Subject: Distribution switchboard section for our plant rooms

We fit out commercial buildings and light factories. We want a floor-standing distribution switchboard section of our own, breakers included, so that spare breakers stay available as long as the buildings do. We expect to take 1,000 a year. It is a middle-priced product: sound, with no luxury.

The supply is 480Y/277 V, 60 Hz, 1200 A, with up to 65 kA of fault current. It arrives overhead in four trade size 3 conduits, as four 500 kcmil cables for each phase and for the neutral. The bus ends must also suit standard NEMA two-hole lugs. Eighteen three-phase feeders leave overhead, each in its own 2 1/2 conduit: ten of 250 A and eight of 150 A. Their loads never add up to more than 1200 A.

The space is 1150 mm wide, 750 mm deep and 2650 mm high, indoors, at up to 40 °C. The section may weigh 350 kg at most, because of our tail lifts. It must travel on an ordinary pallet truck, whose lowered forks are 85 mm high and 690 mm over both, and then be anchored to the floor.

No breaker handle may be higher than 2.0 m. With the covers on, nobody may reach live metal with a finger (IP20). A breaker must trip even if someone holds its handle, and must never rest at OFF with a welded contact. With the board isolated, an electrician must be able to change one breaker from the front without undoing another's connections.

UL 891 applies to the board and UL 489 to the breakers. Please keep bare phases 25.4 mm apart through air, and the bus within 65 K of the room.

The builder is an ordinary switchgear maker, with machine, sheet-metal, moulding, finishing and electronics shops, and the usual suppliers of castings, forgings, extrusions, sintered parts, springs and standard components.

---

**Eighteen breakers below two metres**

The handle limit decides the layout. I need a 250 A frame and a 150 A frame. On a mounting unit of 34.925 mm they take four and three units, so 139.7 and 104.8 mm of height. One column of eighteen would be 10 × 139.7 + 8 × 104.8 = 2235 mm high, and its top handle would be out of bounds even if it started at the floor. Three columns would be low enough, but each large breaker is 256 mm long, and a third column would widen the cabinet from 1016 to about 1270 mm, against 1150 mm allowed.

So the breakers lie in nine twin rows, line ends toward the middle and load ends toward a cable gutter on each side. The rows total 1118 mm. The large frames go on top, next to the incoming lugs, so the heavier currents take the shorter way. The top row's centre is 1642 mm above the floor.

The roof must take 22 conduits. I put the four supply conduits over the lugs and the feeders in three rows of six behind them. The last row ends 568 mm from the front, and the cabinet is 635 mm deep.

**A bus that stays straight at 65 kA**

Each phase is two copper bars of 6 × 70 mm, 840 mm² in all, or 1.4 A/mm² at 1200 A. Laid flat, three such phases with 25.4 mm between them need 261 mm. On edge, at 89 mm centres, they take 200 mm, and air reaches their broad faces. The 10 mm gap in each pair also takes the branch straps, clamped between two faces.

The price is that the bars now bend over their thin way. A 65 kA fault peaks at about 143 kA, and the force between phases is 0.2 × 143² / 89 = 46 N/mm. Held only by the two clamps, 1127 mm apart, the bars would see over 5,000 MPa. I therefore thread them through six slotted plates of glass polyester, set between the straps. The longest span becomes 187 mm, and the stress 46 × 187² / 12 / 840 = 160 MPa, or about 190 MPa beside the clamp bolts' holes. The two bars of a phase also attract each other with about 29 N/mm, which over the 140 mm between straps adds 29 × 140² / 12 / 420 = 113 MPa. I still have to specify a copper temper that stands the sum, about 270 MPa. A moulded brace ties the four main lugs together above.

The main lugs are aluminium, with two stepped tiers of two cable ports. Their tops are 413 mm below the roof; four 500 kcmil cables need 406 mm to bend. Their bodies stand 27 mm apart.

Branch straps for the large frame are 28 × 5 mm, and doubled where one path feeds two breakers. Neighbouring straps are only 17 or 18 mm apart, so they are epoxy coated except at their joints and where two lie together, with moulded fins between them. The fins also give each phase's arc gas a pocket of its own, open to the back. The middle phase's bars stand in that gas, so they are coated too.

**Inside a breaker**

Closing the contacts directly by the handle would leave their speed to the hand. I use an over-centre toggle instead: two springs pull on the knee between two links, and snap a crossbar with three contact arms through 18 degrees. The contacts, 76 mm from the axis, touch after 16 of these, so the open gap is 21 mm.

The toggle hangs from a latched cradle. When the latch lets go, the cradle swings and the contacts open whatever the handle does. If a contact is welded, the knee stays on the line side of the handle's pivot, and the springs pull the handle back to ON.

The cradle presses on the latch with an estimated 120 N, at a radius of 6 mm. With a friction of 0.2 there and on the 5 mm journals, and a light return spring, the actuator's rod needs at least (0.2 × 120 × 8.5 + 3 × 6) / 16 = 14 N. I buy an actuator of 35 N. A current transformer in each breaker powers an electronic release. Against bimetals for each rating, this lets one trip board serve both frames; a plug sets the rating.

For short circuits, the line strap is cut into a reverse loop under the arm. The two currents repel and help to throw the arm open, and a cam holds it there until the crossbar follows. Fourteen steel plates split the arc into fifteen. At 30 V or more each they oppose 450 V to a phase peak of 392 V. The contacts are silver-nickel against silver-tin oxide, an unlike pair that resists welding.

I bolt the breakers down rather than plug them onto jaws: the board is isolated for a change anyway, and a bolted joint doesn't depend on spring pressure in a fault.

**Two kinds of volume**

A thousand cabinets a year suit programmed sheet-metal work: laser or turret press, then the brake. One upright serves all four corners, and so does one depth post. The uprights are 3 mm steel. The outer sheets are 1.5 mm and weigh about 92 kg over 7.8 m²; at 2.5 mm they would add 61 kg and break the mass limit.

The breakers are another matter: 18,000 a year, with 54,000 contact arms. These numbers pay for dies and moulds. Cases, crossbars and handles are pressed from glass polyester, which insulates and stands heat. Links, frames and straps are blanked. The latch, with its paddles and notch, is metal injection moulded and nitrided. I buy the load and ground lugs, current transformers, actuators, rating plugs, neutral insulators and fasteners.

**Putting it together**

The frame is screwed together at eight corner braces and set on two timber skids. The bus is built on the bench: bars through the braces, then lugs and straps while the pairs can still spread, then spacers, supports and clamp bolts. It goes in from the front, followed by rails, neutral, brackets and barriers.

Each breaker is finished aside. Contacts are brazed and braids welded to the loose arms before these meet the crossbar. The breakers are screwed to brackets and straps, and the row plates, sheets and covers close the cabinet.

**Check against the request**

- Space: met. Over screw heads, handles and louvres it measures 1026 × 649 × 2382 mm.
- Mass: about 310 kg against 350, an estimate to be weighed.
- Pallet truck and floor: met on a level floor. The skids are 89 mm high, only 4 mm more than the lowered forks, with 805 mm between them, and the base has four anchor holes.
- Supply and feeders: met. There are 22 knockouts, lugs for four cables each, and NEMA two-hole pads on the bus. The bending space has only 7 mm to spare, so the lugs can't move up.
- Handles: met, the highest at about 1.65 m.
- Bare phases: met on the main bus, with 27 mm between the lug bodies as its tightest place. The closer straps rely on their coating and fins. Not yet met at the bare line terminals: the fins end 8 mm under the cases, and past them only 17 or 18 mm of air parts the phases. The fins must be lengthened there until the way round them is at least 25.4 mm.
- Finger safety: to be tested. The cabinet is open underneath, and the floor closes it only once the skids are off.
- Changing a breaker: met. Behind the gutter covers and the row plate are the breaker's three terminal screws, three cable screws and two mounting screws.
- Tripping with the handle held, and no rest at OFF with a weld: provided by the linkage, to be tested.
- Bus within 65 K: to be tested, with the room at 40 °C. An estimated 450 W over the cabinet's 8.2 m² of surface is 55 W/m², and louvres in the back let air through, but the six slotted plates hinder it between the bars.
- 65 kA: the bars are calculated, but their temper is still to be specified, the strength of their braces, with 9.6 mm between a pair's slots, is still to be worked out, and the breaking capacity needs its type test. UL 891 and UL 489: to be tested.
- Price: not costed. Volume: the processes suit 1,000 a year.
- Spare breakers for the buildings' life: open. The bought actuators, transformers and plugs need long-term supply agreements or second sources.

The weak spots are in the breaker. At first touch the toggle gives the crossbar an estimated 6.0 N m, while springs, cams and braids take 5.2, so friction must stay low, and both torques must be measured. A blown-open centre arm comes within 2.5 mm of the linkage: its waist must be cut lower or the lower link insulated before release. The release's firmware is not yet written.

design.py (build123d, millimetres) builds the pieces and their assembly, and ends with product, the parts list, where each made piece names the folder of its shop programs. Its other words: bodies: what moves as one, the first standing still; joins: how the copies of a body hold; joints: a tree, each at 0 in the pose drawn; stops: copies that meet at the end of a range; loops: pins that close a linkage; followers: pushed along until they touch; springs: their two ends; order: each copy with the way it comes from, and how far; show: about six seconds of the product at work; yearly: how many are made in a year; spec: the ratings, loads, sizes and flows of such a product; tools: tool points with their payload; harnesses: wires and cables with their ends, holds and runs, cut to length. Part 1 of 4:

FILE: design.py
"""Low-voltage distribution switchboard section: 1200 A main lugs, 480Y/277 V, 18 moulded-case breakers in nine twin rows."""

from dataclasses import dataclass
from math import acos, asin, atan2, cos, degrees, dist, radians, sin, sqrt, tan

from build123d import *


# ---- Cabinet
WIDTH, HEIGHT = 1016, 2286
DEPTH = 635
SKID, SKID_X, SKID_EASE = 89, 447, 4
MIDDLE, TOP = SKID + HEIGHT / 2, SKID + HEIGHT
POST_T, FRAME_T, COVER_T = 3, 2.5, 1.5  # 11 gauge for uprights, depth posts and Z-rails; 12 and 16 gauge
SIDE_X = WIDTH / 2 - COVER_T  # the frame's side, under the side sheet
OPENING_X, REBATE = 473, 24  # the covers lie in the uprights' rebates
REBATE_FLANGE, UPRIGHT_SIDE = 35, 75
HEADER_H, SILL_H, POST_GAP = 64, 72, 1
DEPTH_POST_FLANGE, DEPTH_POST_LIP = 75, 20
CORNER_BOLT_X, CORNER_BOLT_Z, GROUND_BOLT_X = 360, 47, 19
BRACE_H, BRACE_FRONT, BRACE_SIDE = 55, (340, 430), (32, 170)  # height; flanges from and to
BRACE_SCREWS = [(54, 32), (145, 32)]  # y, z: into upright and depth post
ANCHOR_Y, ANCHOR_D, LAG_PILOT = 105, 11, (6.5, 65)
SIDE_SCREW_Y, SIDE_SCREW_Z = 54, (-1020, -340, 340, 1020)  # from mid-height
ROOF_SCREW_X, ROOF_SCREW_Y, SHEET_INSET = 480, 190, 5
SUPPLY_CONDUIT, FEEDER_CONDUIT, KNOCKOUT_H = 91.3, 75.4, 1  # NEMA 250 knockouts for trade sizes 3 and 2 1/2
CONDUIT_PITCH, FEEDER_Y = 130, (320, 425, 530)
CLEAR_6, TAP_6, CLEAR_8, TAP_8, CLEAR_10 = 7, 6, 9, 8, 11
TAP_COLLAR = 1.5  # drawn behind the tapped holes of the short members; uprights and Z-rails have three full threads in the plain sheet

# ---- Front
COVER_W, COVER_SCREW_X = 928, 452.5
COVER_GRIP = 0.3  # by which the covers' screws draw them in
UPPER_Z, UPPER_SCREW_Z = (1763, 2304), (1812, 2249)
LOWER_Z, LOWER_SCREW_Z = (163, 521), (215, 468)
GUTTER_Z, GUTTER_X = (523, 1760), 326
GUTTER_SCREW_Z, TRIM_SCREW_X, TRIM_SCREW_Z = (620, 975, 1301, 1658), 355, (583, 1697)
REAR_Z, REAR_SCREW_Z = (1233, 2301), (GUTTER_SCREW_Z[2], *UPPER_SCREW_Z)  # the upper of two
LOUVRE, LOUVRE_PITCH, LOUVRE_COUNT, LOUVRES_Z = (100, 16, 7), (125, 30), (6, 8), 330  # length, width, height; their field from a rear cover's middle
UNIT = 1.375 * 25.4  # mounting unit X
ROWS_TOP, ROW_UNITS = 1712, 32
ROWS_BOTTOM = ROWS_TOP - ROW_UNITS * UNIT
PLATE_W, PLATE_FOLD, PLATE_GAP, WINDOW_PLAY = 646, 14, 1.4, 0.5
LOCK_HOLE_X, LOCK_HOLE_OUT, LOCK_HOLE_D = 77, 6.5, 4  # small holes at both ends of each window
FILLER_H, FILLER_W, FILLER_SCREW = 62, 698, (340, 25)  # its ends lie under the gutter covers
EARTH_EAR_W = 24  # of the row plates, likewise
BLACK_RIVET, RED_RIVET_X, RIVET_HOLE, RIVET_CLEAR = (273, 35), 264, 6.4, 7.5
TAG_T = 1.5
HEADER_PLATE, HEADER_PLATE_AT = (356, 50), (-24, 2341)
PANEL_PLATE, PANEL_PLATE_AT = (254, 50), (0, 1792)
RATING_PLATE, RATING_PLATE_AT = (124, 38), (0, 1857)
TAG, LONG_TAG, TAG_END_X = (61, 16), (72, 16), 90

# ---- Interior steel
CROSS_Y, CROSS_H, CROSS_FLANGE, CROSS_L = 260, 60, 40, 996
CROSS_Z = (ROWS_BOTTOM - UNIT, ROWS_TOP + UNIT)
CROSS_SCREW = (478, 24)  # x, and y behind the support's face
SIDE_RAIL, SIDE_RAIL_SCREW_Z = 45, 26  # legs; screws below its top
RAIL_X, RAIL_Y, RAIL_FLANGE, RAIL_UNITS = 225, 141, 30, 38
RAIL_Z = ROWS_BOTTOM + (RAIL_UNITS / 2 - 2) * UNIT  # its middle
RAIL_SCREW_X, RAIL_FOOT_X, RAIL_SLOT_Y, RAIL_SLOT, RAIL_TOOTH, TOOTH_CHAMFER = 210, 242, 162, 14, 7, 3
STAY_W, STAY_FOOT_X, STAY_TOP_Y = 25, 184, 192
TRIM_X, TRIM_FOOT_X, TRIM_WEB = 375, 392, 25
TRIM_Z, TRIM_LEG = (522, 1768), 50
BRACKET_X = (200, 223, 290)  # inner end, riser, outer end
SUPPORT_W, SUPPORT_WALL, SUPPORT_SPAN, SUPPORT_RIB, SUPPORT_BARB = 16, 2.5, 93, 14, 2
BARRIER_WALL, BARRIER_R, BARRIER_PILOT, BRIDGE_W, LEAST_DRAFT = 2.5, 0.8, 14, 24, 0.6
FIN_TONGUE, FIN_FOOT, FIN_BACK, FIN_SADDLE = 2.5, 8, 13.5, 12  # a fin reaches so far into a breaker's end, under its back and behind it; the length of its seat on the straps
SHIELD_UNITS, SHIELD_T, SHIELD_RISE, SHIELD_TAB, FINGER_X, FINGER_D = 4, 0.8, 34, (10, RAIL_SLOT - 0.4), 168, 18

# ---- Bus
PHASE_PITCH, BAR_T, BAR_W, BAR_Y, BAR_Z = 89, 6, 70, 155, (560, 1870)  # the main lugs leave 413 to the roof; cables of 500 kcmil need 406 to bend
STRAP_T, STRAP_BOLT_Y, STRAP_END, SQUARE = 5, 168, 12, 6.5
BAR_GAP = 2 * STRAP_T  # two straps are clamped between the two bars of a phase
PHASE_W = BAR_GAP + 2 * BAR_T
PHASE_X = (-PHASE_PITCH, 0, PHASE_PITCH)
END_SPACER_L, SPACER_D, SPACER_BORE = 70, 36, 16.5
BAR_SPACER, SLEEVE = (30, 18), (16, 10.4)  # outside, bore
BUS_SUPPORT_X = PHASE_PITCH + PHASE_W / 2 + END_SPACER_L
BUS_SUPPORT_H, BUS_FOOT_X, SLEEVE_L = 75, 154, 2 * BUS_SUPPORT_X - 0.5
CLAMP_Y, CLAMP_Z, CLAMP_BOLT_L = 205, (CROSS_Z[0] + 30, CROSS_Z[1] - 30), 360
# A fault of 65 kA (143 peak) loads a phase with 46 N/mm. The braces stand between the straps, 187 apart at most: 160 MPa in the bars, 9 kN on a brace
BUS_BRACE_Z, BUS_BRACE_T, BUS_BRACE_RIM, BUS_BRACE_TAB, BUS_BRACE_PLAY = (1619, 1432.5, 1293, 1106.5, 943.5, 769), 10, 20, (200, 230), 0.4
NEMA_D, NEMA_PITCH, NEMA_END = 14.3, 44.45, 20  # NEMA two-hole pad
LUG_BOLT_Z = (BAR_Z[1] - NEMA_END, BAR_Z[1] - NEMA_END - NEMA_PITCH)
LUG_Z, LUG_W, LUG_TIER_Y, LUG_TIER_Z, LUG_TANG = BAR_Z[1] + 2, 62, 45, 45, 85
LUG_BORE, LUG_BORE_X, LUG_BORE_Y, LUG_SCREW, LUG_SCREW_Z = 22, 15, 25, 20, 26
LUG_BORE_DEPTH = 35
LUG_BRACE, LUG_BRACE_BOSS = (12, 50), (30, 6)  # thickness, height; diameter, least height
LUG_TIE, LUG_TIE_Y, LUG_TIE_Z = ((10, 20), (8.5, 24)), 8, 25  # thread and core hole, each with its depth
# A fault reaches the neutral only through a breaker, which lets 56 kA peak pass: 3 N/mm, 50 MPa in the bar and 1.8 kN on an insulator
NEUTRAL_X, NEUTRAL_W, NEUTRAL_T, NEUTRAL_BOTTOM, INSULATOR_H = 300, 80, 10, 535, 50
NEUTRAL_TAP_X, NEUTRAL_TAP_Z, NEUTRAL_PITCH = 309, 1650, 50  # the feeders' holes, from the top: a driver reaches them between bracket and trim rail
GROUND_W, GROUND_L, GROUND_OFFSET, FIELD_HOLE = 32, 600, 42, 8.4
GROUND_LUG, GROUND_PORT, GROUND_PORT_PITCH = (68, 45, 25), 13, 16.5

# ---- Breakers. X runs from the handle's middle toward the load end, Y across the poles, Z from the back to the face.
SHOULDER_Z, FACE_Z, ESCUTCHEON_Z = 95, 97, 103
BREAKER_Y = REBATE + COVER_T + SHOULDER_Z  # the plane of their backs
TRIP_COVER_X = 48  # seam on the large frame's face
# Case
DRAFT, WALL, FLOOR_Z, PARTING_Z, END_Z = 1, 3.5, 4, 52, 80
CEILING_Z, POCKET_R = SHOULDER_Z - WALL, 1.5
LAP_H, LAP_W, LAP_PLAY, TONGUE_W = 3, 1.6, 0.2, 2.6  # the cover's skirts and tongues
CASE_SCREW, CASE_SEAT_Z, CASE_PILOT, PLATE_PILOT = (4.2, 32), PARTING_Z + 11, (3.7, 23), (3, 14)
CLOSE_PLAY, LOOSE_PLAY = 0.1, 0.3  # under the cover's ribs: over stampings; over stacks and bought units
COAT_RELIEF = 0.5  # over the branch straps' epoxy
BUTTON_HEAD_Z, GUIDE_Z, STEM_T, FINGER = (FACE_Z - 1.5, FACE_Z + 2.5), 82, 3, (0.9, 9, 0.6)  # the last: thickness, length and barb of the button's fingers
LID_LEG, LID_LEG_Y, LID_BARB = (6, 1.2, 7), 57, 0.5  # of the trip cover
LINE_END, TERMINAL_X, TERMINAL_HOLE, CHAMBER_X = -105, -93, 6.6, -80
CHUTE_X, BAY_X, SENSOR_X = (-74, -47), (-41, 58), (62, 84)
BAY_W, POLE_WALL_Y, CROSS_WALL_X = 36, 20.5, (54, 61)  # the mechanism's bay, the outer face of its walls, and the cover's wall between it and the trip unit
MOUTH, STRAP_MOUTH = 0.9, 1.2  # room round a part at the mouth of its pocket, which the draft takes up at the floor
BAFFLE_X, BAFFLE_Z, VENT_W, GATE_W = (-82, -77), 6.7, 5, 7.4
TERMINAL_WASHER, EAVE = 12, 3  # the cover laps so far over the barrier's shelf
STOP_X, STOP_W, STOP_Z = (-52, -40.5), 10, 45.5  # the cover's block, which stops an arm that is blown open
HATCH_X, HATCH_Y = (63, 83), (-45, -23)  # under the trip cover, over the board's test pads
# Poles
LINE_T, LOAD_T, LOAD_Z, LOAD_START, LUG_FLOOR_Z = 4, 5, 14, 50, 9
JOGGLE_X, LOOP_X, LOOP_END, LOOP_SLOT, RUNNER_X = (-79.5, -74), (-70, -28), 8, 3.5, -65  # of the line strap
TIP, TIP_X = (10, 6, 2.5), -56
ARM_T, ARM_H, ARM_WAIST, ARM_SLOT, HORN = 6, 13, (12, 22), 6.4, (-64.5, 30.5)  # the waist keeps 11 of air to the lower link, and 2.5 when blown open
EYE_D, EYE_MOUTH = 8.2, 5.6  # the arm's eye, and what stays open of it
ARM_Z = FLOOR_Z + LINE_T + 2 * TIP[2]  # its underside, with the contacts touching
CHUTE_Z, CHUTE_FOOT, CHUTE_CLEAR, CHUTE_STRIP = FLOOR_Z + LINE_T, 2.5, 3, 4  # the chute stands on the loop; its foot, its air to the arm, the width of its spacers
SPLITTERS, SPLITTER_T, SPLITTER_GAP = 14, 1.5, 1.5  # fifteen arcs of 30 V or more between runner and open horn, against a peak of 392 V
CHUTE_TOP = CHUTE_Z + CHUTE_FOOT + SPLITTERS * (SPLITTER_T + SPLITTER_GAP)
CROSSBAR_AT, JOURNAL_D, NECK_D, CARRIER_W = (20, 20), 14, 8, 16
CARRIER_BACK, CARRIER_TOP, SILL_X, SILL_T, HEEL_Y = 31, 27, (-23.5, -16.5), 4, (-11.5, -5.9)
OPEN, BLOWN = 16, 17  # degrees from first touch: of the open crossbar, with a gap of 21, and of an arm on its stop
SHROUD_Y, SHROUD_T, SHROUD_R, SHROUD_TOP = 22.8, 2.8, 13.5, (20, 36)  # the last: width and height of what a shroud covers, open or closed
BRAID_AT, BRAID_LEAN, BRAID_L, ROPE = (11, 29), 30, 61, (10, 4.5)  # a braid's weld on the arm, its way from there, its free length; mm2 and diameter of each bare rope
COIL_AT, FOLLOWER_AT, COIL_PEG = (40, 20), (33, 29.5), 7.4  # the contact spring's axis, and the tip with which it bears on the arm's cam
COIL_D, COIL_WIRE, COIL_PITCH, COIL_TURNS, TIP_BEND = 10, 2.2, 2.35, 3, 3.3  # mean diameter; whole turns; centre radius
COIL_TAIL, TAIL_LEAN, PRELOAD = 12.5, 45, 27  # wound up so many degrees, it presses the contacts with 17 N at first touch and 21 N closed
RAMP_LEAN, CATCH_R, CATCH_LEAN = 12, 17.5, 39  # the cam: its ramp; the distance and direction of the flat behind the crest
# Mechanism, common to both frames; its pins, cam and latch are greased for life
MECH_T, MECH_W, MECH_X, MECH_FOOT, MECH_TOP, LINK_T = 1.5, 32.8, (-33, 37), (-16, 31), 77, 3
HANDLE_AT, COLLAR_D, COLLAR_H = (0, 48), 6.5, 1.7
THROW, RESET, CAM_LEAN = 14, 4, 40  # the handle leans so far ON and OFF, and is pushed on past OFF to reset; the cradle's reset cam
YOKE_W, YOKE_H, YOKE_X, YOKE_TAB, FORK_W = 29.2, 43, (-16, 17.5), (21, 26), 13
SHUTTER_R, SHUTTER_T, SHUTTER_FRONT, SHUTTER_BACK = 50.5, 2.5, (-31.5, 37.5), (34.4, 34.3)  # the lower corners of its ends
PEG_D, PEG_COLLAR, RIB_W, RIB_Y = 4, 1.3, 3.2, 5.5  # under the handle
CRADLE_AT, TOGGLE_AT, CRANK_AT, UPPER_LINK, LOWER_LINK = (-32, 71), (-7, 72.6), (-5, 38), 23.5, 12
TOGGLE_SHORT = 1.5  # degrees from straight, ON
LINK_R, LINK_BACK, LINK_WEB, LINK_W = 4.25, 6.75, (10, 17), 6.4  # the web: from and to, below the top pin
SPRING_Y, MAIN_SPRING, HOOK_BAR, HOOK_HOLE = 8.15, (9.5, 1.9), 2.6, 3.5  # each hooks round a bar between the yoke's edge and a hole
HOOK_HOLES = [(YOKE_X[0] + HOOK_BAR + HOOK_HOLE / 2, y) for y in (-SPRING_Y, SPRING_Y)]
TOGGLE_PIN, KNEE_PIN, CRANK_PIN = (3, 6), (4, 23), (3, 16)
CRADLE_PIN, PIN_HEADS, PIN_HEAD_H, PIN_HOLLOW, PIN_PLAY = (6.5, 5, 4), (9, 5.5), 0.8, (2.4, 1.5), 0.1  # near journal, seat, far journal; made head and set head; the hollow end
KNEE_GROOVE, KNEE_CHAMFER = (2.4, 2.65), 0.3  # the first: diameter, width
UNDERSIZE, RUNNING = 0.02, 0.03  # of the reamers for pressed dowels; for the links' eyes
LATCH_AT, LATCH_R, LATCH_D, LATCH_FLATS, UNLATCH = (48, 67), 6, 5, 3.5, 15
LATCH_EDGE_X, LATCH_BITE, PROP_W, NOTCH_W = 47.3, 1.1, 16, 8  # it lets go at 10.5 degrees; the nose has 2.5 to each side, and strays 0.7
NOSE_AT = (LATCH_EDGE_X + LATCH_BITE, LATCH_AT[1] - LATCH_R - 0.1)  # the cradle's tip, which presses on the latch with 120 N
PADDLE_T, PADDLES_Y, TAIL_Y = 3, ((32, 38), (24.2, 28.2)), 13.2  # a paddle under either frame's button
LATCH_SPRING_AT, LATCH_SPRING, LATCH_SPIGOT = (54, -25), (5, 0.5, 14), 5
# Active coils and free lengths: each main spring pulls with 104 N OFF, 115 N ON and 206 N at most, so that the handle takes 48 N to ON and 15 N and more to leave it.
# At first touch they give the crossbar 6.0 N m after friction; contact springs, cams and braids take 5.2. The latch returns with 3 N
MAIN_COILS, LATCH_COILS = (14, 39.7), (9, 18)
BOARD_X, BOARD_W, BOARD_Z, BOARD_T, WING = (62, 85), 93, 75, 1.6, (42, 21.5)  # the corner of the wing under the small frame's plug
ACTUATOR, ACTUATOR_AT = (22, 12, 12), (73, -8.5)
ROD, PLUNGER_Z, OVERTRAVEL = 3, 84.5, 0.7
PLUG, PIN_D, PIN_GRID = (16, 18), 1, 2.54
SENSOR_POST, SENSOR_POST_Y, SENSOR_RIM, SENSOR_SHELF = (10, 20), 36, 2, 4.5


@dataclass(frozen=True)
class Frame:
    """The sizes in which the two breakers differ."""
    name: str
    amps: int
    rows: int
    units: int  # row height in mounting units
    handle_x: float  # from the board's centre line
    face: tuple  # X from, X to, width of what shows in the window
    escutcheon: tuple  # likewise
    grip: tuple  # thickness, width, radius of the handle's tip
    plug_at: tuple
    button: tuple  # X, Y, diameter
    centre_screw: tuple  # Y and thread of the row plate's middle screws
    width: float
    pitch: float
    shoulder_end: float
    load_end: float
    strap_w: float
    channel_w: float  # round the line terminal and its two vents
    chute_w: float
    load_w: float
    lug: tuple  # length, width, cable bore
    lug_top: float  # so far under the case's joint that 13 of creepage lie between it and the mounting screws
    mount: tuple  # thread, length, seat of the mounting screws
    ropes: int  # in each braid

    @property
    def poles(self):
        return (-self.pitch, 0, self.pitch)

    @property
    def walls(self):
        return (-self.pitch / 2, self.pitch / 2)

    @property
    def fins(self):
        end = (self.units * UNIT - BARRIER_WALL) / 2 - LAP_PLAY
        return (-end, *self.walls, end)

    @property
    def lug_x(self):
        return self.load_end - 5 - self.lug[0] / 2

    @property
    def case_screws(self):
        return [(x, y) for x in (TERMINAL_X, self.shoulder_end + 6) for y in self.walls]

    @property
    def button_travel(self):
        return unlatching(LATCH_AT[0] - self.button[0] - STEM_T / 2)


LARGE = Frame("Large", 250, rows=5, units=4, handle_x=135, face=(-43.5, 89.5, 121), escutcheon=(-42.5, 46, 46), grip=(14, 23, 77),
              plug_at=(65, 17), button=(34, 35, 10), centre_screw=(23, 3.5), width=138, pitch=46, shoulder_end=104, load_end=151,
              strap_w=28, channel_w=30.4, chute_w=35, load_w=22, lug=(28, 28, 19), lug_top=44, mount=(5, 90, END_Z), ropes=6)
SMALL = Frame("Small", 150, rows=4, units=3, handle_x=128, face=(-36.5, 57.5, 88), escutcheon=(-35.5, 36, 26), grip=(7, 12, 71),
              plug_at=(46, 30.5), button=(20, 25, 6), centre_screw=(35, 4.8), width=103, pitch=35, shoulder_end=90, load_end=124,
              strap_w=18, channel_w=26.4, chute_w=24, load_w=14, lug=(22, 20, 13), lug_top=42, mount=(4, 70, 62), ropes=4)
FRAMES = (LARGE, SMALL)
ROW_FRAMES = [f for f in FRAMES for _ in range(f.rows)]
ROWS = [(f, ROWS_TOP - UNIT * (sum(g.units for g in ROW_FRAMES[:k]) + f.units / 2)) for k, f in enumerate(ROW_FRAMES)]


def swung(point, pivot, angle):
    """A point (X, Z) turned about a pivot; a positive angle turns Z toward X."""
    x, z, a = point[0] - pivot[0], point[1] - pivot[1], radians(angle)
    return pivot[0] + x * cos(a) + z * sin(a), pivot[1] - x * sin(a) + z * cos(a)


def lean(a, b):
    """The angle of the line from a to b, from Z toward X."""
    return degrees(atan2(b[0] - a[0], b[1] - a[1]))


def elbow(a, first, b, second, side):
    """Where two links from a and b meet."""
    span = dist(a, b)
    return swung((a[0], a[1] + first), a, lean(a, b) + side * degrees(acos((first**2 + span**2 - second**2) / (2 * first * span))))


def spoke(centre, r, point, angle):
    """The lean of the radius r that ends on the line through a point at that angle."""
    return angle + degrees(asin(dist(centre, point) * sin(radians(lean(centre, point) - angle)) / r))


def unlatching(lever):
    """The stroke of an edge that turns the latch by one of its arms, so far from the axis."""
    return lever * tan(radians(UNLATCH)) - PADDLE_T / 2 * (1 / cos(radians(UNLATCH)) - 1)


def toward(point, angle, length):
    """So far from a point, at that lean."""
    return swung((point[0], point[1] + length), point, angle)


# The linkage stands OFF. ON, the toggle is so nearly straight that the contacts cannot push it off its stop: they keep their full force until the handle is 4 degrees from OFF,
# and then snap open. Its knee lies 6 to the line side of the handle's pivot: the springs hold the handle ON, and pull it back there if a contact is welded.
# Tripped, the cradle lifts the stopped toggle until the poles are open.
TOGGLE_SPAN = dist((0, -UPPER_LINK), toward((0, 0), TOGGLE_SHORT, LOWER_LINK))
CRANK_OFF, CRANK_ON = swung(CRANK_AT, CROSSBAR_AT, OPEN), elbow(CROSSBAR_AT, dist(CROSSBAR_AT, CRANK_AT), TOGGLE_AT, TOGGLE_SPAN, -1)
WIPE = lean(CROSSBAR_AT, CRANK_AT) - lean(CROSSBAR_AT, CRANK_ON)  # 2 degrees past first touch: 2.6 at the tips, of which play takes 0.8
KNEE_OFF, KNEE_ON = (elbow(crank, LOWER_LINK, TOGGLE_AT, UPPER_LINK, 1) for crank in (CRANK_OFF, CRANK_ON))
HOOK_R = (MAIN_SPRING[0] - MAIN_SPRING[1]) / 2
HOOK_OFF = swung((YOKE_X[0] + HOOK_BAR / 2, HANDLE_AT[1] + YOKE_H - sqrt((HOOK_R - MAIN_SPRING[1] / 2)**2 - (HOOK_BAR / 2)**2)), HANDLE_AT, THROW)  # its centre
MAIN_FITTED = HOOK_R + dist(HOOK_OFF, KNEE_OFF) + (KNEE_GROOVE[0] + MAIN_SPRING[1]) / 2
TOGGLE_SWING = lean(KNEE_ON, TOGGLE_AT) - lean(KNEE_OFF, TOGGLE_AT)
TRIP_SWING = lean(CRADLE_AT, KNEE_ON) - lean(CRADLE_AT, elbow(CRADLE_AT, dist(CRADLE_AT, KNEE_ON), CRANK_OFF, LOWER_LINK, -1))
PADDLE_Z = (LATCH_AT[1] - PADDLE_T / 2, LATCH_AT[1] + PADDLE_T / 2)
PLUNGER_TRAVEL = unlatching(PLUNGER_Z - ROD / 2 - LATCH_AT[1])
CAM_AT = swung((YOKE_TAB[0] + 0.05, HANDLE_AT[1] + YOKE_TAB[1]), HANDLE_AT, THROW)
TRIPPED = spoke(HANDLE_AT, dist(HANDLE_AT, CAM_AT), swung(CAM_AT, CRADLE_AT, -TRIP_SWING), CAM_LEAN - TRIP_SWING) - lean(HANDLE_AT, CAM_AT)  # the handle's middle rest
RAMP_AT = toward(FOLLOWER_AT, RAMP_LEAN - 90, COIL_WIRE / 2)  # where the contact spring bears
TAIL_ROOT, LEG_ROOT = toward(COIL_AT, TAIL_LEAN - 90, COIL_D / 2), elbow(COIL_AT, COIL_D / 2, FOLLOWER_AT, sqrt(dist(COIL_AT, FOLLOWER_AT)**2 - COIL_D**2 / 4), -1)
TAIL_END = toward(TAIL_ROOT, TAIL_LEAN, -COIL_TAIL)
COIL_WOUND = 360 * (COIL_TURNS + 1) + lean(LEG_ROOT, FOLLOWER_AT) - TAIL_LEAN
COIL_Y = COIL_PITCH * COIL_WOUND / 720  # of its leg; its tail lies as far to the other side


def shutter_end(handle):
    """The end of the handle's shutter, which pushes the actuator's rod home."""
    return swung((SHUTTER_BACK[0], HANDLE_AT[1] + SHUTTER_BACK[1]), HANDLE_AT, THROW + handle)


def resetting(handle):
    """The angles of the open linkage while the yoke's tab bears on the cradle's cam. At RESET the nose lies 5 under the latch."""
    tab = swung(CAM_AT, HANDLE_AT, handle)
    cradle = lean(CRADLE_AT, tab) - spoke(CRADLE_AT, dist(CRADLE_AT, tab), CAM_AT, CAM_LEAN)
    top = swung(TOGGLE_AT, CRADLE_AT, cradle)
    toggle = lean(elbow(CRANK_OFF, LOWER_LINK, top, UPPER_LINK, 1), top) - lean(KNEE_OFF, TOGGLE_AT) - cradle
    return {"handle": handle, "cradle": cradle, "toggle": max(0, toggle)}


RESET_SWING = resetting(RESET)["cradle"]
ROD_END = shutter_end(RESET)[0] - OVERTRAVEL


# ---- Features that many pieces share

UP, DOWN = (Align.CENTER, Align.CENTER, Align.MIN), (Align.CENTER, Align.CENTER, Align.MAX)
CUT, BOTH = Mode.SUBTRACT, (-1, 1)


def mean(pair):
    return (pair[0] + pair[1]) / 2


def span(pair):
    return pair[1] - pair[0]


def about(middle, length):
    return middle - length / 2, middle + length / 2


def widened(pair, by):
    return pair[0] - by, pair[1] + by


def mirrored(places):
    """Places to both sides of a middle, so that a piece fits either way up."""
    return sorted({round(s * p, 3) for p in places for s in BOTH})


def folded(points, t, plane=Plane.XY, radius=None):
    """The section of a folded sheet. The points run along one face, with the metal to their left; bends have one thickness inside unless given."""
    near, radius = [Vector(*p) for p in points], radius or t
    ways = [(b - a).normalized() for a, b in zip(near, near[1:])]
    lefts = [Vector(-w.Y, w.X) for w in ways]
    far = [p + (m + n) * (t / (1 + m.dot(n))) for p, m, n in zip(near, lefts[:1] + lefts, lefts + lefts[-1:])]
    with BuildSketch(plane) as section:
        Polygon(*near, *reversed(far), align=None)
        for k in range(1, len(ways)):
            inner, outer = (far[k], near[k]) if ways[k - 1].cross(ways[k]).Z > 0 else (near[k], far[k])
            fillet(section.vertices().sort_by_distance(inner)[0], radius)
            fillet(section.vertices().sort_by_distance(outer)[0], radius + t)
    return section.sketch


def outline(corners, plane=Plane.XZ):
    """A closed outline through corners (u, v) or (u, v, radius)."""
    points = [c[:2] for c in corners]
    clockwise = sum(a[0] * b[1] - b[0] * a[1] for a, b in zip(points, points[1:] + points[:1])) < 0
    with BuildSketch(plane) as shape:
        Polygon(*(points[::-1] if clockwise else points), align=None)
        for u, v, radius in (c for c in corners if len(c) == 3):
            fillet(shape.vertices().sort_by_distance((u, v, 0))[0], radius)
    return shape.sketch


def circles(plane, spots, d):
    with BuildSketch(plane) as pattern:
        with Locations(*spots):
            Circle(d / 2)
    return pattern.sketch


def rectangles(plane, spots, w, h, radius=0):
    with BuildSketch(plane) as pattern:
        with Locations(*spots):
            RectangleRounded(w, h, radius) if radius else Rectangle(w, h)
    return pattern.sketch


def across(sketch, length, mode=Mode.ADD, draft=0):
    """Extrudes a sketch evenly to both sides of its plane."""
    extrude(sketch, amount=length / 2, both=True, taper=draft, mode=mode)


def pierce(sketch):
    """Cuts a sketch through all."""
    across(sketch, 2 * HEIGHT, CUT)


def tapped(back, spots, d, way=-1, t=FRAME_T):
    """Tapped holes in frame sheet, with collars drawn from its back, along or against that plane's normal."""
    extrude(circles(back, spots, d + t), amount=way * TAP_COLLAR)
    across(circles(back, spots, d), 2 * t, CUT)


def drafted(x, width, z, ys=(0,), mode=Mode.ADD, radius=0, draft=DRAFT):
    """Moulded blocks or pockets from x[0] to x[1], full size at z[0] and narrowing toward z[1]."""
    with BuildPart() as block:
        extrude(rectangles(Plane.XY, [(0, 0)], span(x), width), amount=abs(span(z)), taper=draft)
        if radius:
            fillet(block.edges().sort_by(Axis.Z)[4:8], radius)
    with Locations(*[Location((mean(x), y, z[0]), (180 * (span(z) < 0), 0, 0)) for y in ys]):
        add(block.part, mode=mode)


def flared(x, width, z, ys):
    """Moulded slots from x[0] to x[1], of that size at z[0] and widening toward z[1]."""
    flare = abs(span(z)) * tan(radians(LEAST_DRAFT))
    drafted(widened(x, flare), width + 2 * flare, z[::-1], ys, CUT, draft=LEAST_DRAFT)


def drafted_plate(shape, width, parting):
    """A sketch in X and Z, moulded along Z: that wide at the parting, with draft on both its faces."""
    reach = shape.bounding_box().size.Z + 1
    narrow = width / 2 - reach * tan(radians(LEAST_DRAFT))
    side = [(narrow, parting - reach), (width / 2, parting), (narrow, parting + reach)]
    with BuildPart() as plate:
        across(shape, 2 * width)
        across(outline(side + [(-y, z) for y, z in reversed(side)], Plane.YZ), WIDTH, Mode.INTERSECT)
    return plate.part


def posts(spots, d, z, mode=Mode.ADD, draft=0):
    """Round bosses or holes along Z, d across at z[0]."""
    far = d - 2 * abs(span(z)) * tan(radians(draft))
    with Locations(*[Location((x, y, z[0]), (180 * (span(z) < 0), 0, 0)) for x, y in spots]):
        Cone(d / 2, far / 2, abs(span(z)), align=UP, mode=mode) if draft else Cylinder(d / 2, abs(span(z)), align=UP, mode=mode)


def tube(d, bore, length):
    with BuildPart() as piece:
        Cylinder(d / 2, length, align=UP)
        Cylinder(bore / 2, length, align=UP, mode=CUT)
    return piece.part


# ---- Frame

FRONT_SCREW_Z = (*LOWER_SCREW_Z, *GUTTER_SCREW_Z, *UPPER_SCREW_Z)
SIDE_RAIL_Z = [z - CROSS_H / 2 for z in CROSS_Z]


def make_skid():
    with BuildPart() as skid:
        Box(SKID, DEPTH, SKID, align=UP)
        chamfer(skid.edges().filter_by(Axis.Y), SKID_EASE)
        posts([(0, s * (DEPTH / 2 - ANCHOR_Y)) for s in BOTH], LAG_PILOT[0], (SKID, SKID - LAG_PILOT[1]), CUT)
    return skid.part


def make_upright():
    """From its outer corner at mid-height. Its holes lie alike toward both ends, so one piece serves all four corners."""
    step = OPENING_X - SIDE_X
    with BuildPart() as post:
        across(folded([(step - REBATE_FLANGE, REBATE), (step, REBATE), (step, 0), (0, 0), (0, UPRIGHT_SIDE)], POST_T), HEIGHT)
        pierce(circles(Plane.XZ, [(COVER_SCREW_X - SIDE_X, z) for z in mirrored(z - MIDDLE for z in FRONT_SCREW_Z)], TAP_6))
        pierce(circles(Plane.YZ, [(SIDE_SCREW_Y, z) for z in SIDE_SCREW_Z], TAP_6))
        pierce(circles(Plane.YZ, [(y, z) for y, up in frame_screws() if y < UPRIGHT_SIDE for z in mirrored([up - MIDDLE])], CLEAR_6))
    return post.part


def frame_screws():
    """y and z of the screws that hold braces and side rails, on the front half of a side."""
    return [(y, z) for y, up in BRACE_SCREWS for z in (SKID + up, TOP - up)] + [(SIDE_SCREW_Y, z - SIDE_RAIL_SCREW_Z) for z in SIDE_RAIL_Z]


def width_post(height, bolts):
    flange = REBATE - 0.5
    with BuildPart() as post:
        across(folded([(flange, height), (0, height), (0, 0), (flange, 0)], FRAME_T, Plane.YZ), 2 * (OPENING_X - FRAME_T))
        pierce(circles(Plane.XZ, [(x, CORNER_BOLT_Z) for x in mirrored(bolts)], CLEAR_8))
    return post.part


def make_header():
    return width_post(HEADER_H, [CORNER_BOLT_X])


def make_sill():
    return width_post(SILL_H, [CORNER_BOLT_X, GROUND_BOLT_X])


def make_depth_post():
    """Its wide flange stands on the skid or carries the roof"""
    with BuildPart() as post:
        across(folded([(-DEPTH_POST_FLANGE, 0), (0, 0), (0, HEADER_H), (-DEPTH_POST_LIP, HEADER_H)], POST_T, Plane.XZ), DEPTH - 2 * (UPRIGHT_SIDE + POST_GAP))
        y, z = BRACE_SCREWS[1]
        pierce(circles(Plane.YZ, [(s * (DEPTH / 2 - y), z) for s in BOTH], CLEAR_6))
        posts([(SKID_X - SIDE_X, s * (DEPTH / 2 - ANCHOR_Y)) for s in BOTH], ANCHOR_D, (0, POST_T), CUT)
        tapped(Plane.XY.offset(POST_T), [(ROOF_SCREW_X - SIDE_X, s * (DEPTH / 2 - ROOF_SCREW_Y)) for s in BOTH], TAP_6, 1, POST_T)
    return post.part


def corner_brace(hand):
    """A gusset with one flange behind sill or header and one across upright and depth post, from the frame's outer corner"""
    t, seat, (near, far) = FRAME_T, POST_T, BRACE_SIDE
    (inner, outer), bend = (x - SIDE_X for x in BRACE_FRONT), -seat - 2 * t
    with BuildPart() as brace:
        extrude(outline([(inner, 3 * t), (outer, 3 * t), (outer, near, 3), (bend, near), (bend, far), (-30, far), (inner, near)], Plane.XY.offset(seat)), amount=t)
        across(folded([(t, seat + BRACE_H), (t, seat), (4 * t, seat)], t, Plane.YZ.offset(mean((inner, outer)))), outer - inner)
        across(folded([(bend - t, seat), (-seat, seat), (-seat, seat + BRACE_H)], t, Plane.XZ.offset(-mean(BRACE_SIDE))), far - near)
        tapped(Plane.XZ.offset(-2 * t), [(CORNER_BOLT_X - SIDE_X, CORNER_BOLT_Z)], TAP_8)
        tapped(Plane.YZ.offset(-seat - t), BRACE_SCREWS, TAP_6)
        pierce(circles(Plane.XY, [(SKID_X - SIDE_X, ANCHOR_Y)], ANCHOR_D))  # anchor bolt below, lifting eye above
        if hand < 0:
            mirror(about=Plane.YZ, mode=Mode.REPLACE)
    return brace.part


def make_right_corner_brace():
    return corner_brace(1)


def make_left_corner_brace():
    return corner_brace(-1)


# ---- Covers

def pan(width, z, screws):
    """A cover with four flanges and open corners, about the middle of its face; screws are given by x from there, and z from the floor."""
    t, relief = COVER_T, 2 * (2 * COVER_T + 1)
    with BuildPart() as cover:
        across(folded([(-width / 2, REBATE), (-width / 2, 0), (width / 2, 0), (width / 2, REBATE)], t), span(z) - relief)
        across(folded([(REBATE, span(z) / 2), (0, span(z) / 2), (0, -span(z) / 2), (REBATE, -span(z) / 2)], t, Plane.YZ), width - relief)
        pierce(circles(Plane.XZ, [(x, up - mean(z)) for x, up in screws], CLEAR_8))
    return cover.part


def edge_screws(heights, sides=BOTH):
    return [(s * COVER_SCREW_X, z) for s in sides for z in heights]


def gutter_screws(side):
    return edge_screws(GUTTER_SCREW_Z, [side]) + [(side * TRIM_SCREW_X, z) for z in TRIM_SCREW_Z]


GUTTER_SPAN = (GUTTER_X, COVER_W / 2)


def gutter_cover(side):
    return pan(span(GUTTER_SPAN), GUTTER_Z, [(x - side * mean(GUTTER_SPAN), z) for x, z in gutter_screws(side)])


def make_upper_cover():
    return pan(COVER_W, UPPER_Z, edge_screws(UPPER_SCREW_Z))


def make_lower_cover():
    return pan(COVER_W, LOWER_Z, edge_screws(LOWER_SCREW_Z))


def make_left_gutter_cover():
    return gutter_cover(-1)


def make_right_gutter_cover():
    return gutter_cover(1)


def rear_pan(end):
    """The upper (1) or the lower (-1) rear cover without its louvres"""
    return pan(COVER_W, REAR_Z, edge_screws([mean(REAR_Z) + end * (z - mean(REAR_Z)) for z in REAR_SCREW_Z]))


def louvre_spots(end):
    return [(spot.position.X, 0, spot.position.Y + end * LOUVRES_Z) for spot in GridLocations(*LOUVRE_PITCH, *LOUVRE_COUNT)]


def rear_cover(end):
    """Air comes in by the lower cover's louvres, rises between the bars and leaves by the upper's. The hoods open downward"""
    (length, width, high), spots = LOUVRE, louvre_spots(end)
    with BuildPart() as hood:
        across(outline([(0, width / 2), (-high, -width / 2), (0, -width / 2)], Plane.YZ), length)
        across(outline([(s * x, y) for s in BOTH for x, y in [(length / 2, 0), (length / 2 - high, -high)][::s]], Plane.XY), width, Mode.INTERSECT)
    with BuildPart() as cover:
        add(rear_pan(end))
        with Locations(*spots):
            add(hood.part)
            add(Pos(Y=COVER_T) * hood.part, mode=CUT)
    return cover.part


def make_rear_cover():
    return rear_cover(1)


def make_lower_rear_cover():
    return rear_cover(-1)


def make_side_sheet():
    """Flat, with holes round the heads of the frame's screws"""
    with BuildPart() as sheet:
        extrude(rectangles(Plane.YZ, [(0, 0)], DEPTH - 2 * SHEET_INSET, HEIGHT, 2), amount=COVER_T)
        pierce(circles(Plane.YZ, [(s * (DEPTH / 2 - SIDE_SCREW_Y), z) for s in BOTH for z in SIDE_SCREW_Z], CLEAR_6))
        pierce(circles(Plane.YZ, [(s * (DEPTH / 2 - y), z - MIDDLE) for s in BOTH for y, z in frame_screws()], 16))
    return sheet.part


ROOF_SCREWS = [(i * ROOF_SCREW_X, j * (DEPTH / 2 - ROOF_SCREW_Y)) for i in BOTH for j in BOTH]
KNOCKOUTS = {SUPPLY_CONDUIT: [((k - 1.5) * CONDUIT_PITCH, BAR_Y + BAR_W / 2 - DEPTH / 2) for k in range(4)],
             FEEDER_CONDUIT: [((k - 2.5) * CONDUIT_PITCH, y - DEPTH / 2) for y in FEEDER_Y for k in range(6)]}


def roof_blank():
    """Flat, with a hole for a lifting eye over each corner brace"""
    with BuildPart() as sheet:
        Box(2 * SIDE_X, DEPTH - FRAME_T, COVER_T, align=UP)
        chamfer(sheet.edges().filter_by(Axis.Z), FRAME_T)
        pierce(circles(Plane.XY, ROOF_SCREWS, CLEAR_6))
        pierce(circles(Plane.XY, [(i * SKID_X, j * (DEPTH / 2 - ANCHOR_Y)) for i in BOTH for j in BOTH], ANCHOR_D))
    return sheet.part


def make_roof():
    """Four knockouts over the main lugs for the supply, and one for each feeder"""
    with BuildPart() as roof:
        add(roof_blank())
        for d, spots in KNOCKOUTS.items():
            posts(spots, d, (0, -KNOCKOUT_H))
            posts(spots, d, (COVER_T, COVER_T - KNOCKOUT_H), CUT)
    return roof.part


def row_plate(f):
    """Lies on the shoulders of two breakers, with a window round the face of each."""
    half, window = PLATE_W / 2, (f.handle_x + f.face[0] - WINDOW_PLAY, f.handle_x + f.face[1] + WINDOW_PLAY)
    ear = (-FILLER_W / 2, 2 * COVER_T + 1 - half)
    with BuildPart() as plate:
        across(folded([(-half, PLATE_FOLD), (-half, 0), (half, 0), (half, PLATE_FOLD)], COVER_T), f.units * UNIT - PLATE_GAP)
        pierce(rectangles(Plane.XZ, [(mean(ear), 0)], span(ear), EARTH_EAR_W + 2 * COVER_T))
        extrude(rectangles(Plane.XZ, [(mean(ear), 0)], span(ear), EARTH_EAR_W), amount=-COVER_T)  # a bare ear, screwed to the trim rail, earths it
        pierce(circles(Plane.XZ, [(-FILLER_SCREW[0], 0)], CLEAR_6))
        pierce(rectangles(Plane.XZ, [(s * mean(window), 0) for s in BOTH], span(window), f.face[2] + 2 * WINDOW_PLAY, 1))
        pierce(circles(Plane.XZ, [(x, 0) for x in mirrored([LOCK_HOLE_X, window[1] + LOCK_HOLE_OUT])], LOCK_HOLE_D))
        pierce(circles(Plane.XZ, [(0, s * f.centre_screw[0]) for s in BOTH], f.centre_screw[1] + 0.7))
        if f is SMALL:
            pierce(circles(Plane.XZ, [(i * BLACK_RIVET[0], j * BLACK_RIVET[1]) for i in BOTH for j in BOTH], RIVET_CLEAR))
    return plate.part


def make_large_row_plate():
    return row_plate(LARGE)


def make_small_row_plate():
    return row_plate(SMALL)


def make_blank_filler():
    """Closes the one unit that no breaker takes."""
    half, flanged = (UNIT - PLATE_GAP) / 2, 2 * RED_RIVET_X - 30
    with BuildPart() as strip:
        extrude(rectangles(Plane.XZ, [(0, 0)], FILLER_W, 2 * half), amount=-COVER_T)
        pierce(rectangles(Plane.XZ, [(0, s * half) for s in BOTH], flanged + 2 * COVER_T, 2 * (2 * COVER_T + 1)))
        across(folded([(PLATE_FOLD, half), (0, half), (0, -half), (PLATE_FOLD, -half)], COVER_T, Plane.YZ), flanged)  # flanges
        pierce(circles(Plane.XZ, [(s * RED_RIVET_X, 0) for s in BOTH], RIVET_CLEAR))
        pierce(circles(Plane.XZ, [(s * FILLER_SCREW[0], 0) for s in BOTH], CLEAR_6))  # its bare ends are screwed to the trim rails
    return strip.part


def make_end_filler():
    """An angle that closes the opening above or below the rows, from the edge that lies toward them."""
    with BuildPart() as filler:
        across(folded([(PLATE_FOLD, FILLER_H), (0, FILLER_H), (0, 0)], COVER_T, Plane.YZ), FILLER_W)
        pierce(circles(Plane.XZ, [(s * FILLER_SCREW[0], FILLER_SCREW[1]) for s in BOTH], CLEAR_6))
    return filler.part


def nameplate(size):
    with BuildPart() as plate:
        extrude(rectangles(Plane.XZ, [(0, 0)], *size, 1), amount=TAG_T)
    return plate.part


def make_header_plate():
    return nameplate(HEADER_PLATE)


def make_panel_plate():
    return nameplate(PANEL_PLATE)


def make_rating_plate():
    with BuildPart() as plate:
        add(nameplate(RATING_PLATE))
        pierce(circles(Plane.XZ, [(6 - RATING_PLATE[0] / 2, 0)], 5))
    return plate.part


def make_circuit_tag():
    return nameplate(TAG)


def make_long_circuit_tag():
    return nameplate(LONG_TAG)


# ---- Interior steel

FILLER_Z, BLANK_Z = (ROWS_BOTTOM - UNIT - PLATE_GAP, ROWS_TOP + PLATE_GAP), ROWS_BOTTOM - UNIT / 2
FILLER_SCREW_Z = (FILLER_Z[0] - FILLER_SCREW[1], BLANK_Z, FILLER_Z[1] + FILLER_SCREW[1])
SUPPORT_WINDOW = (SUPPORT_W + 0.4, SMALL.units * UNIT - SUPPORT_SPAN)  # takes the legs of two cover supports
UNIT_Z = [(k + 0.5 - RAIL_UNITS / 2) * UNIT for k in range(RAIL_UNITS)]  # from the rail's middle
SHIELD_HALF, SHIELD_H = RAIL_X - POST_T, SHIELD_UNITS * UNIT - 2
SHIELD_R = (SHIELD_HALF**2 + SHIELD_RISE**2) / (2 * SHIELD_RISE)
SHIELD_REACH = SHIELD_R * asin(SHIELD_HALF / SHIELD_R)  # half its length, laid flat
SHIELD_TAB_Z = [(k + 0.5 - SHIELD_UNITS / 2) * UNIT for k in range(SHIELD_UNITS)]


def make_side_rail():
    """An angle from upright to upright; a cross support lies on it."""
    with BuildPart() as rail:
        across(folded([(0, -SIDE_RAIL), (0, 0), (-SIDE_RAIL, 0)], FRAME_T, Plane.XZ), DEPTH - 2 * BRACE_SIDE[0])
        tapped(Plane.YZ.offset(-FRAME_T), [(s * (DEPTH / 2 - SIDE_SCREW_Y), -SIDE_RAIL_SCREW_Z) for s in BOTH], TAP_6)
        pierce(circles(Plane.XY, [(CROSS_SCREW[0] - SIDE_X + POST_T, y) for y in mirrored([CROSS_Y + CROSS_SCREW[1] - DEPTH / 2])], CLEAR_6))
    return rail.part


def make_cross_support():
    half = CROSS_H / 2
    with BuildPart() as support:
        across(folded([(CROSS_FLANGE, half), (0, half), (0, -half), (CROSS_FLANGE, -half)], FRAME_T, Plane.YZ), CROSS_L)
        tapped(Plane.XZ.offset(-FRAME_T), [(x, 0) for x in mirrored([STAY_FOOT_X, TRIM_FOOT_X])], TAP_6)
        tapped(Plane.XZ.offset(-FRAME_T), [(x, 0) for x in mirrored([BUS_FOOT_X, RAIL_FOOT_X])], TAP_8)
        pierce(circles(Plane.XZ, [(NEUTRAL_X, 0)], CLEAR_10))
        tapped(Plane.XY.offset(FRAME_T - half), [(s * CROSS_SCREW[0], CROSS_SCREW[1]) for s in BOTH], TAP_6, 1)
    return support.part


def make_z_rail():
    """A chamfered tooth, a screw hole and a slot at every mounting unit. From the outer face of its web and the underside of its foot."""
    top, feet = RAIL_Y - CROSS_Y, mirrored(z - RAIL_Z for z in CROSS_Z)
    flank = [(-1, RAIL_SLOT / 2 + TOOTH_CHAMFER + 1), (TOOTH_CHAMFER, RAIL_SLOT / 2), (RAIL_TOOTH, RAIL_SLOT / 2)]
    with BuildPart() as rail:
        across(folded([(-RAIL_FLANGE, top), (0, top), (0, -POST_T), (RAIL_FLANGE, -POST_T)], POST_T), RAIL_UNITS * UNIT)
        with BuildSketch(Plane.XZ) as gaps:
            with Locations(*[(-RAIL_FLANGE, z + UNIT / 2) for z in UNIT_Z[:-1]]):
                Polygon(*[(u, s * v) for s in BOTH for u, v in flank[::-s]], align=None)
        pierce(gaps.sketch)
        pierce(circles(Plane.XZ, [(RAIL_SCREW_X - RAIL_X, z) for z in UNIT_Z], TAP_6))
        pierce(rectangles(Plane.YZ, [(RAIL_SLOT_Y - CROSS_Y, z) for z in UNIT_Z], RAIL_SLOT, RAIL_SLOT))
        pierce(circles(Plane.XZ, [(RAIL_FOOT_X - RAIL_X, z) for z in feet], CLEAR_8))
        pierce(circles(Plane.YZ, [(STAY_TOP_Y - CROSS_Y, z) for z in feet], CLEAR_6))
    return rail.part


def make_rail_brace():
    """A slanted stay from the cross support to the inside of a Z-rail's web."""
    foot, top = STAY_FOOT_X - RAIL_X + POST_T, STAY_TOP_Y - CROSS_Y
    with BuildPart() as stay:
        across(folded([(0, top - 12), (0, top + 14), (foot + 12, 0), (foot - 10, 0)], FRAME_T), STAY_W)
        pierce(circles(Plane.XZ, [(foot, 0)], CLEAR_6))
        tapped(Plane.YZ.offset(-FRAME_T), [(top, 0)], TAP_6)
    return stay.part


def make_bus_support():
    clamps, braces = (mirrored(z - mean(CROSS_Z) for z in heights) for heights in (CLAMP_Z, BUS_BRACE_Z))
    with BuildPart() as support:
        across(folded([(FRAME_T, -BUS_SUPPORT_H), (FRAME_T, 0), (-RAIL_FLANGE, 0)], FRAME_T), span(CROSS_Z) + 50)
        pierce(circles(Plane.XZ, [(BUS_FOOT_X - BUS_SUPPORT_X, s * span(CROSS_Z) / 2) for s in BOTH], CLEAR_8))
        pierce(circles(Plane.YZ, [(CLAMP_Y - CROSS_Y, z) for z in clamps], CLEAR_10))
        pierce(rectangles(Plane.YZ, [(mean(BUS_BRACE_TAB) - CROSS_Y, z) for z in braces], span(BUS_BRACE_TAB) + BUS_BRACE_PLAY, BUS_BRACE_T + BUS_BRACE_PLAY))
    return support.part


def trim_rail(side):
    """An angle behind the dead front's edge, on two legs that reach back to the cross supports above and below the feeder cables.
    It takes a gutter cover, the fillers and the row plates' earth screws. From the outer face of its web and the underside of its feet, at its lower end."""
    face, high, tab, edge = REBATE + COVER_T - CROSS_Y, span(TRIM_Z), RED_RIVET_X - 12 - TRIM_X, FILLER_SCREW[0] - 12 - TRIM_X
    screws = [(TRIM_SCREW_X, z) for z in TRIM_SCREW_Z] + [(FILLER_SCREW[0], z) for z in (*FILLER_SCREW_Z, *(z for _, z in ROWS))]
    with BuildPart() as rail:
        extrude(folded([(tab, face), (0, face), (0, -FRAME_T), (RAIL_FLANGE, -FRAME_T)], FRAME_T), amount=high, dir=(0, 0, 1))
        pierce(rectangles(Plane.YZ, [(0, high / 2)], -2 * (face + TRIM_WEB), high - 2 * TRIM_LEG, 5))
        pierce(rectangles(Plane.XZ, [(tab, high)], 2 * (edge - tab), 2 * (TRIM_Z[1] - ROWS_BOTTOM + 5), 5))
        pierce(circles(Plane.XZ, [(TRIM_FOOT_X - TRIM_X, z - TRIM_Z[0]) for z in CROSS_Z], CLEAR_6))
        pierce(circles(Plane.XZ, [(RED_RIVET_X - TRIM_X, BLANK_Z - TRIM_Z[0])], RIVET_HOLE))
        tapped(Plane.XZ.offset(-face - FRAME_T), [(x - TRIM_X, z - TRIM_Z[0]) for x, z in screws], TAP_6)
        if side < 0:
            mirror(about=Plane.YZ, mode=Mode.REPLACE)
    return rail.part


def make_left_trim_rail():
    return trim_rail(-1)


def make_right_trim_rail():
    return trim_rail(1)


def row_heights(f):
    return [z for g, z in ROWS if g is f]


def bracket_z(f):
    return sum(row_heights(f)) / f.rows

def bracket_screws(f):
    return [*mirrored([(f.rows * f.units - 3) / 2 * UNIT]), UNIT / 2]


def bracket(f):
    """Stands on a Z-rail and carries the load ends of a column of breakers. X is measured from the board's centre line, Y and Z as in the breaker."""
    (inner, riser, outer), foot, rows, pitch = BRACKET_X, BREAKER_Y - RAIL_Y, [z - bracket_z(f) for z in row_heights(f)], f.units * UNIT
    with BuildPart() as piece:
        across(folded([(outer, 0), (riser, 0), (riser, foot + FRAME_T), (inner, foot + FRAME_T)], FRAME_T, Plane.XZ), f.rows * pitch - PLATE_GAP)
        pierce(circles(Plane.XY, [(RAIL_SCREW_X, y) for y in mirrored(bracket_screws(f))], CLEAR_6))
        tapped(Plane.XY.offset(-FRAME_T), [(f.handle_x + f.lug_x, row + y) for row in rows for y in f.walls], f.mount[0])
        if f is SMALL:
            pierce(rectangles(Plane.XY, [(BLACK_RIVET[0], y) for y in mirrored(row + pitch / 2 for row in rows)], *SUPPORT_WINDOW))
    return piece.part


def make_large_bracket():
    return bracket(LARGE)


def make_small_bracket():
    return bracket(SMALL)


def make_cover_support():
    """A ribbed arch over the load cables that snaps into the bracket's windows and takes the row plate's push rivets."""
    y, w, under, catch = SUPPORT_SPAN / 2, SUPPORT_WALL, SHOULDER_Z - SUPPORT_WALL, -FRAME_T - 0.1
    leg = [(y, under, 1.5), (y, w, 0.6), (y - 4, w), (y - 4, 0), (y, 0), (y, catch), (y - SUPPORT_BARB, catch), (y - SUPPORT_BARB, catch - 0.8), (y + 1, -9), (y + w, -9), (y + w, SHOULDER_Z, 4)]
    rib = [(y + 1, under + 1), (y + 1, 1), (y - 2, 1), (y - 2, 32), (y - 10, under - SUPPORT_RIB, 5)]
    with BuildPart() as support:
        across(outline(leg + [(-c[0], *c[1:]) for c in reversed(leg)], Plane.YZ), SUPPORT_W, draft=LEAST_DRAFT)
        with BuildSketch(Plane.YZ):
            add(outline(rib + [(-c[0], *c[1:]) for c in reversed(rib)], Plane.XY))
            add(rectangles(Plane.XY, [(s * BLACK_RIVET[1], under - 2) for s in BOTH], 10, 9, 1.5), mode=CUT)
        extrude(amount=1, both=True)
        posts([(0, s * BLACK_RIVET[1]) for s in BOTH], RIVET_HOLE, (SHOULDER_Z, under - 1), CUT)
    return support.part


def barrier(f):
    """Stands between the two breakers of a row. Its fins are tongued into their ends and its shelf lies under their eaves, so each phase's arc gas has a pocket of its own
    that is open only to the back, past the strap. Saddles centre it on the straps, feet lie under both bases, and the bridge takes the row plate's screws."""
    between, gap, w, r, (screw_y, screw) = 2 * (f.handle_x + LINE_END), f.pitch - f.strap_w, BARRIER_WALL, BARRIER_R, f.centre_screw
    bosses, foot, lip, seat = [(0, s * screw_y) for s in BOTH], gap / 2 - r, gap / 2 + 3, 2 * COAT_RELIEF
    saddle = [(w / 2, -STRAP_T), (w / 2, seat, r), (foot - w, seat, r), (foot - w, -STRAP_T), (foot, -STRAP_T), (foot, seat), (lip, seat), (lip, seat + w), (w / 2, seat + w, r), (w / 2, 3 * w)]

    def deck(top):
        """A wall from end fin to end fin, blended into the fins under it."""
        with BuildSketch(Plane.YZ) as section:
            add(rectangles(Plane.XY, [(0, top - w)], 2 * f.fins[-1] + w, 2 * w))
            for pocket in zip(f.fins, f.fins[1:]):
                add(rectangles(Plane.XY, [(mean(pocket), top - 2 * w)], span(pocket) - w, 2 * w, r), mode=CUT)
        return section.sketch

    with BuildPart() as piece:
        for z, reach in (((-FIN_BACK, SHOULDER_Z), FIN_TONGUE), ((-FIN_BACK, 0), FIN_FOOT)):
            across(rectangles(Plane.YZ, [(y, mean(z)) for y in f.fins], w, span(z)), between + 2 * reach, draft=LEAST_DRAFT)
        for y in f.walls:
            across(outline([(y + s * u, *rest) for s in BOTH for u, *rest in saddle[::s]], Plane.YZ), FIN_SADDLE, draft=LEAST_DRAFT)
        across(deck(PARTING_Z), between - 2 * LAP_PLAY, draft=LEAST_DRAFT)
        across(deck(SHOULDER_Z), BRIDGE_W, draft=LEAST_DRAFT)
        posts(bosses, 2.2 * screw, (SHOULDER_Z - w / 2, SHOULDER_Z - BARRIER_PILOT - 1))
        posts(bosses, 2.2 * screw, (SHOULDER_Z - BARRIER_PILOT - 1, SHOULDER_Z - BARRIER_PILOT - 2), draft=70)
        posts(bosses, 0.8 * screw, (SHOULDER_Z, SHOULDER_Z - BARRIER_PILOT), CUT, LEAST_DRAFT)
    return piece.part


def make_large_barrier():
    return barrier(LARGE)


def make_small_barrier():
    return barrier(SMALL)


def make_bus_shield():
    """Longer than the gap between the rails, so it bows clear of the bars; its tabs stand in their slots."""
    centre, middle = Vector(0, SHIELD_R - SHIELD_RISE), SHIELD_T / 2 - SHIELD_R
    with BuildPart() as shield:
        for reach, heights, wide in ((SHIELD_REACH, [0], SHIELD_H), (SHIELD_REACH + SHIELD_TAB[0], SHIELD_TAB_Z, SHIELD_TAB[1])):
            sweep = degrees(reach / SHIELD_R)
            end = Plane(centre, x_dir=(0, 1, 0), z_dir=(1, 0, 0)).rotated((0, 0, -sweep))
            revolve(rectangles(end, [(middle, z) for z in heights], SHIELD_T, wide), Axis(centre, (0, 0, 1)), 2 * sweep)
        for s in BOTH:  # finger holes, away from the bars
            pierce(circles(Plane.XZ.offset(-centre.Y).rotated((0, 0, s * degrees(FINGER_X / SHIELD_R))), [(0, -UNIT), (0, UNIT)], FINGER_D))
    return shield.part


# ---- Bus

TAPS = [(f, x, z - y) for f, z in ROWS for x, y in zip(PHASE_X, f.poles)]  # phases A, B, C from the left, and from the top of each row
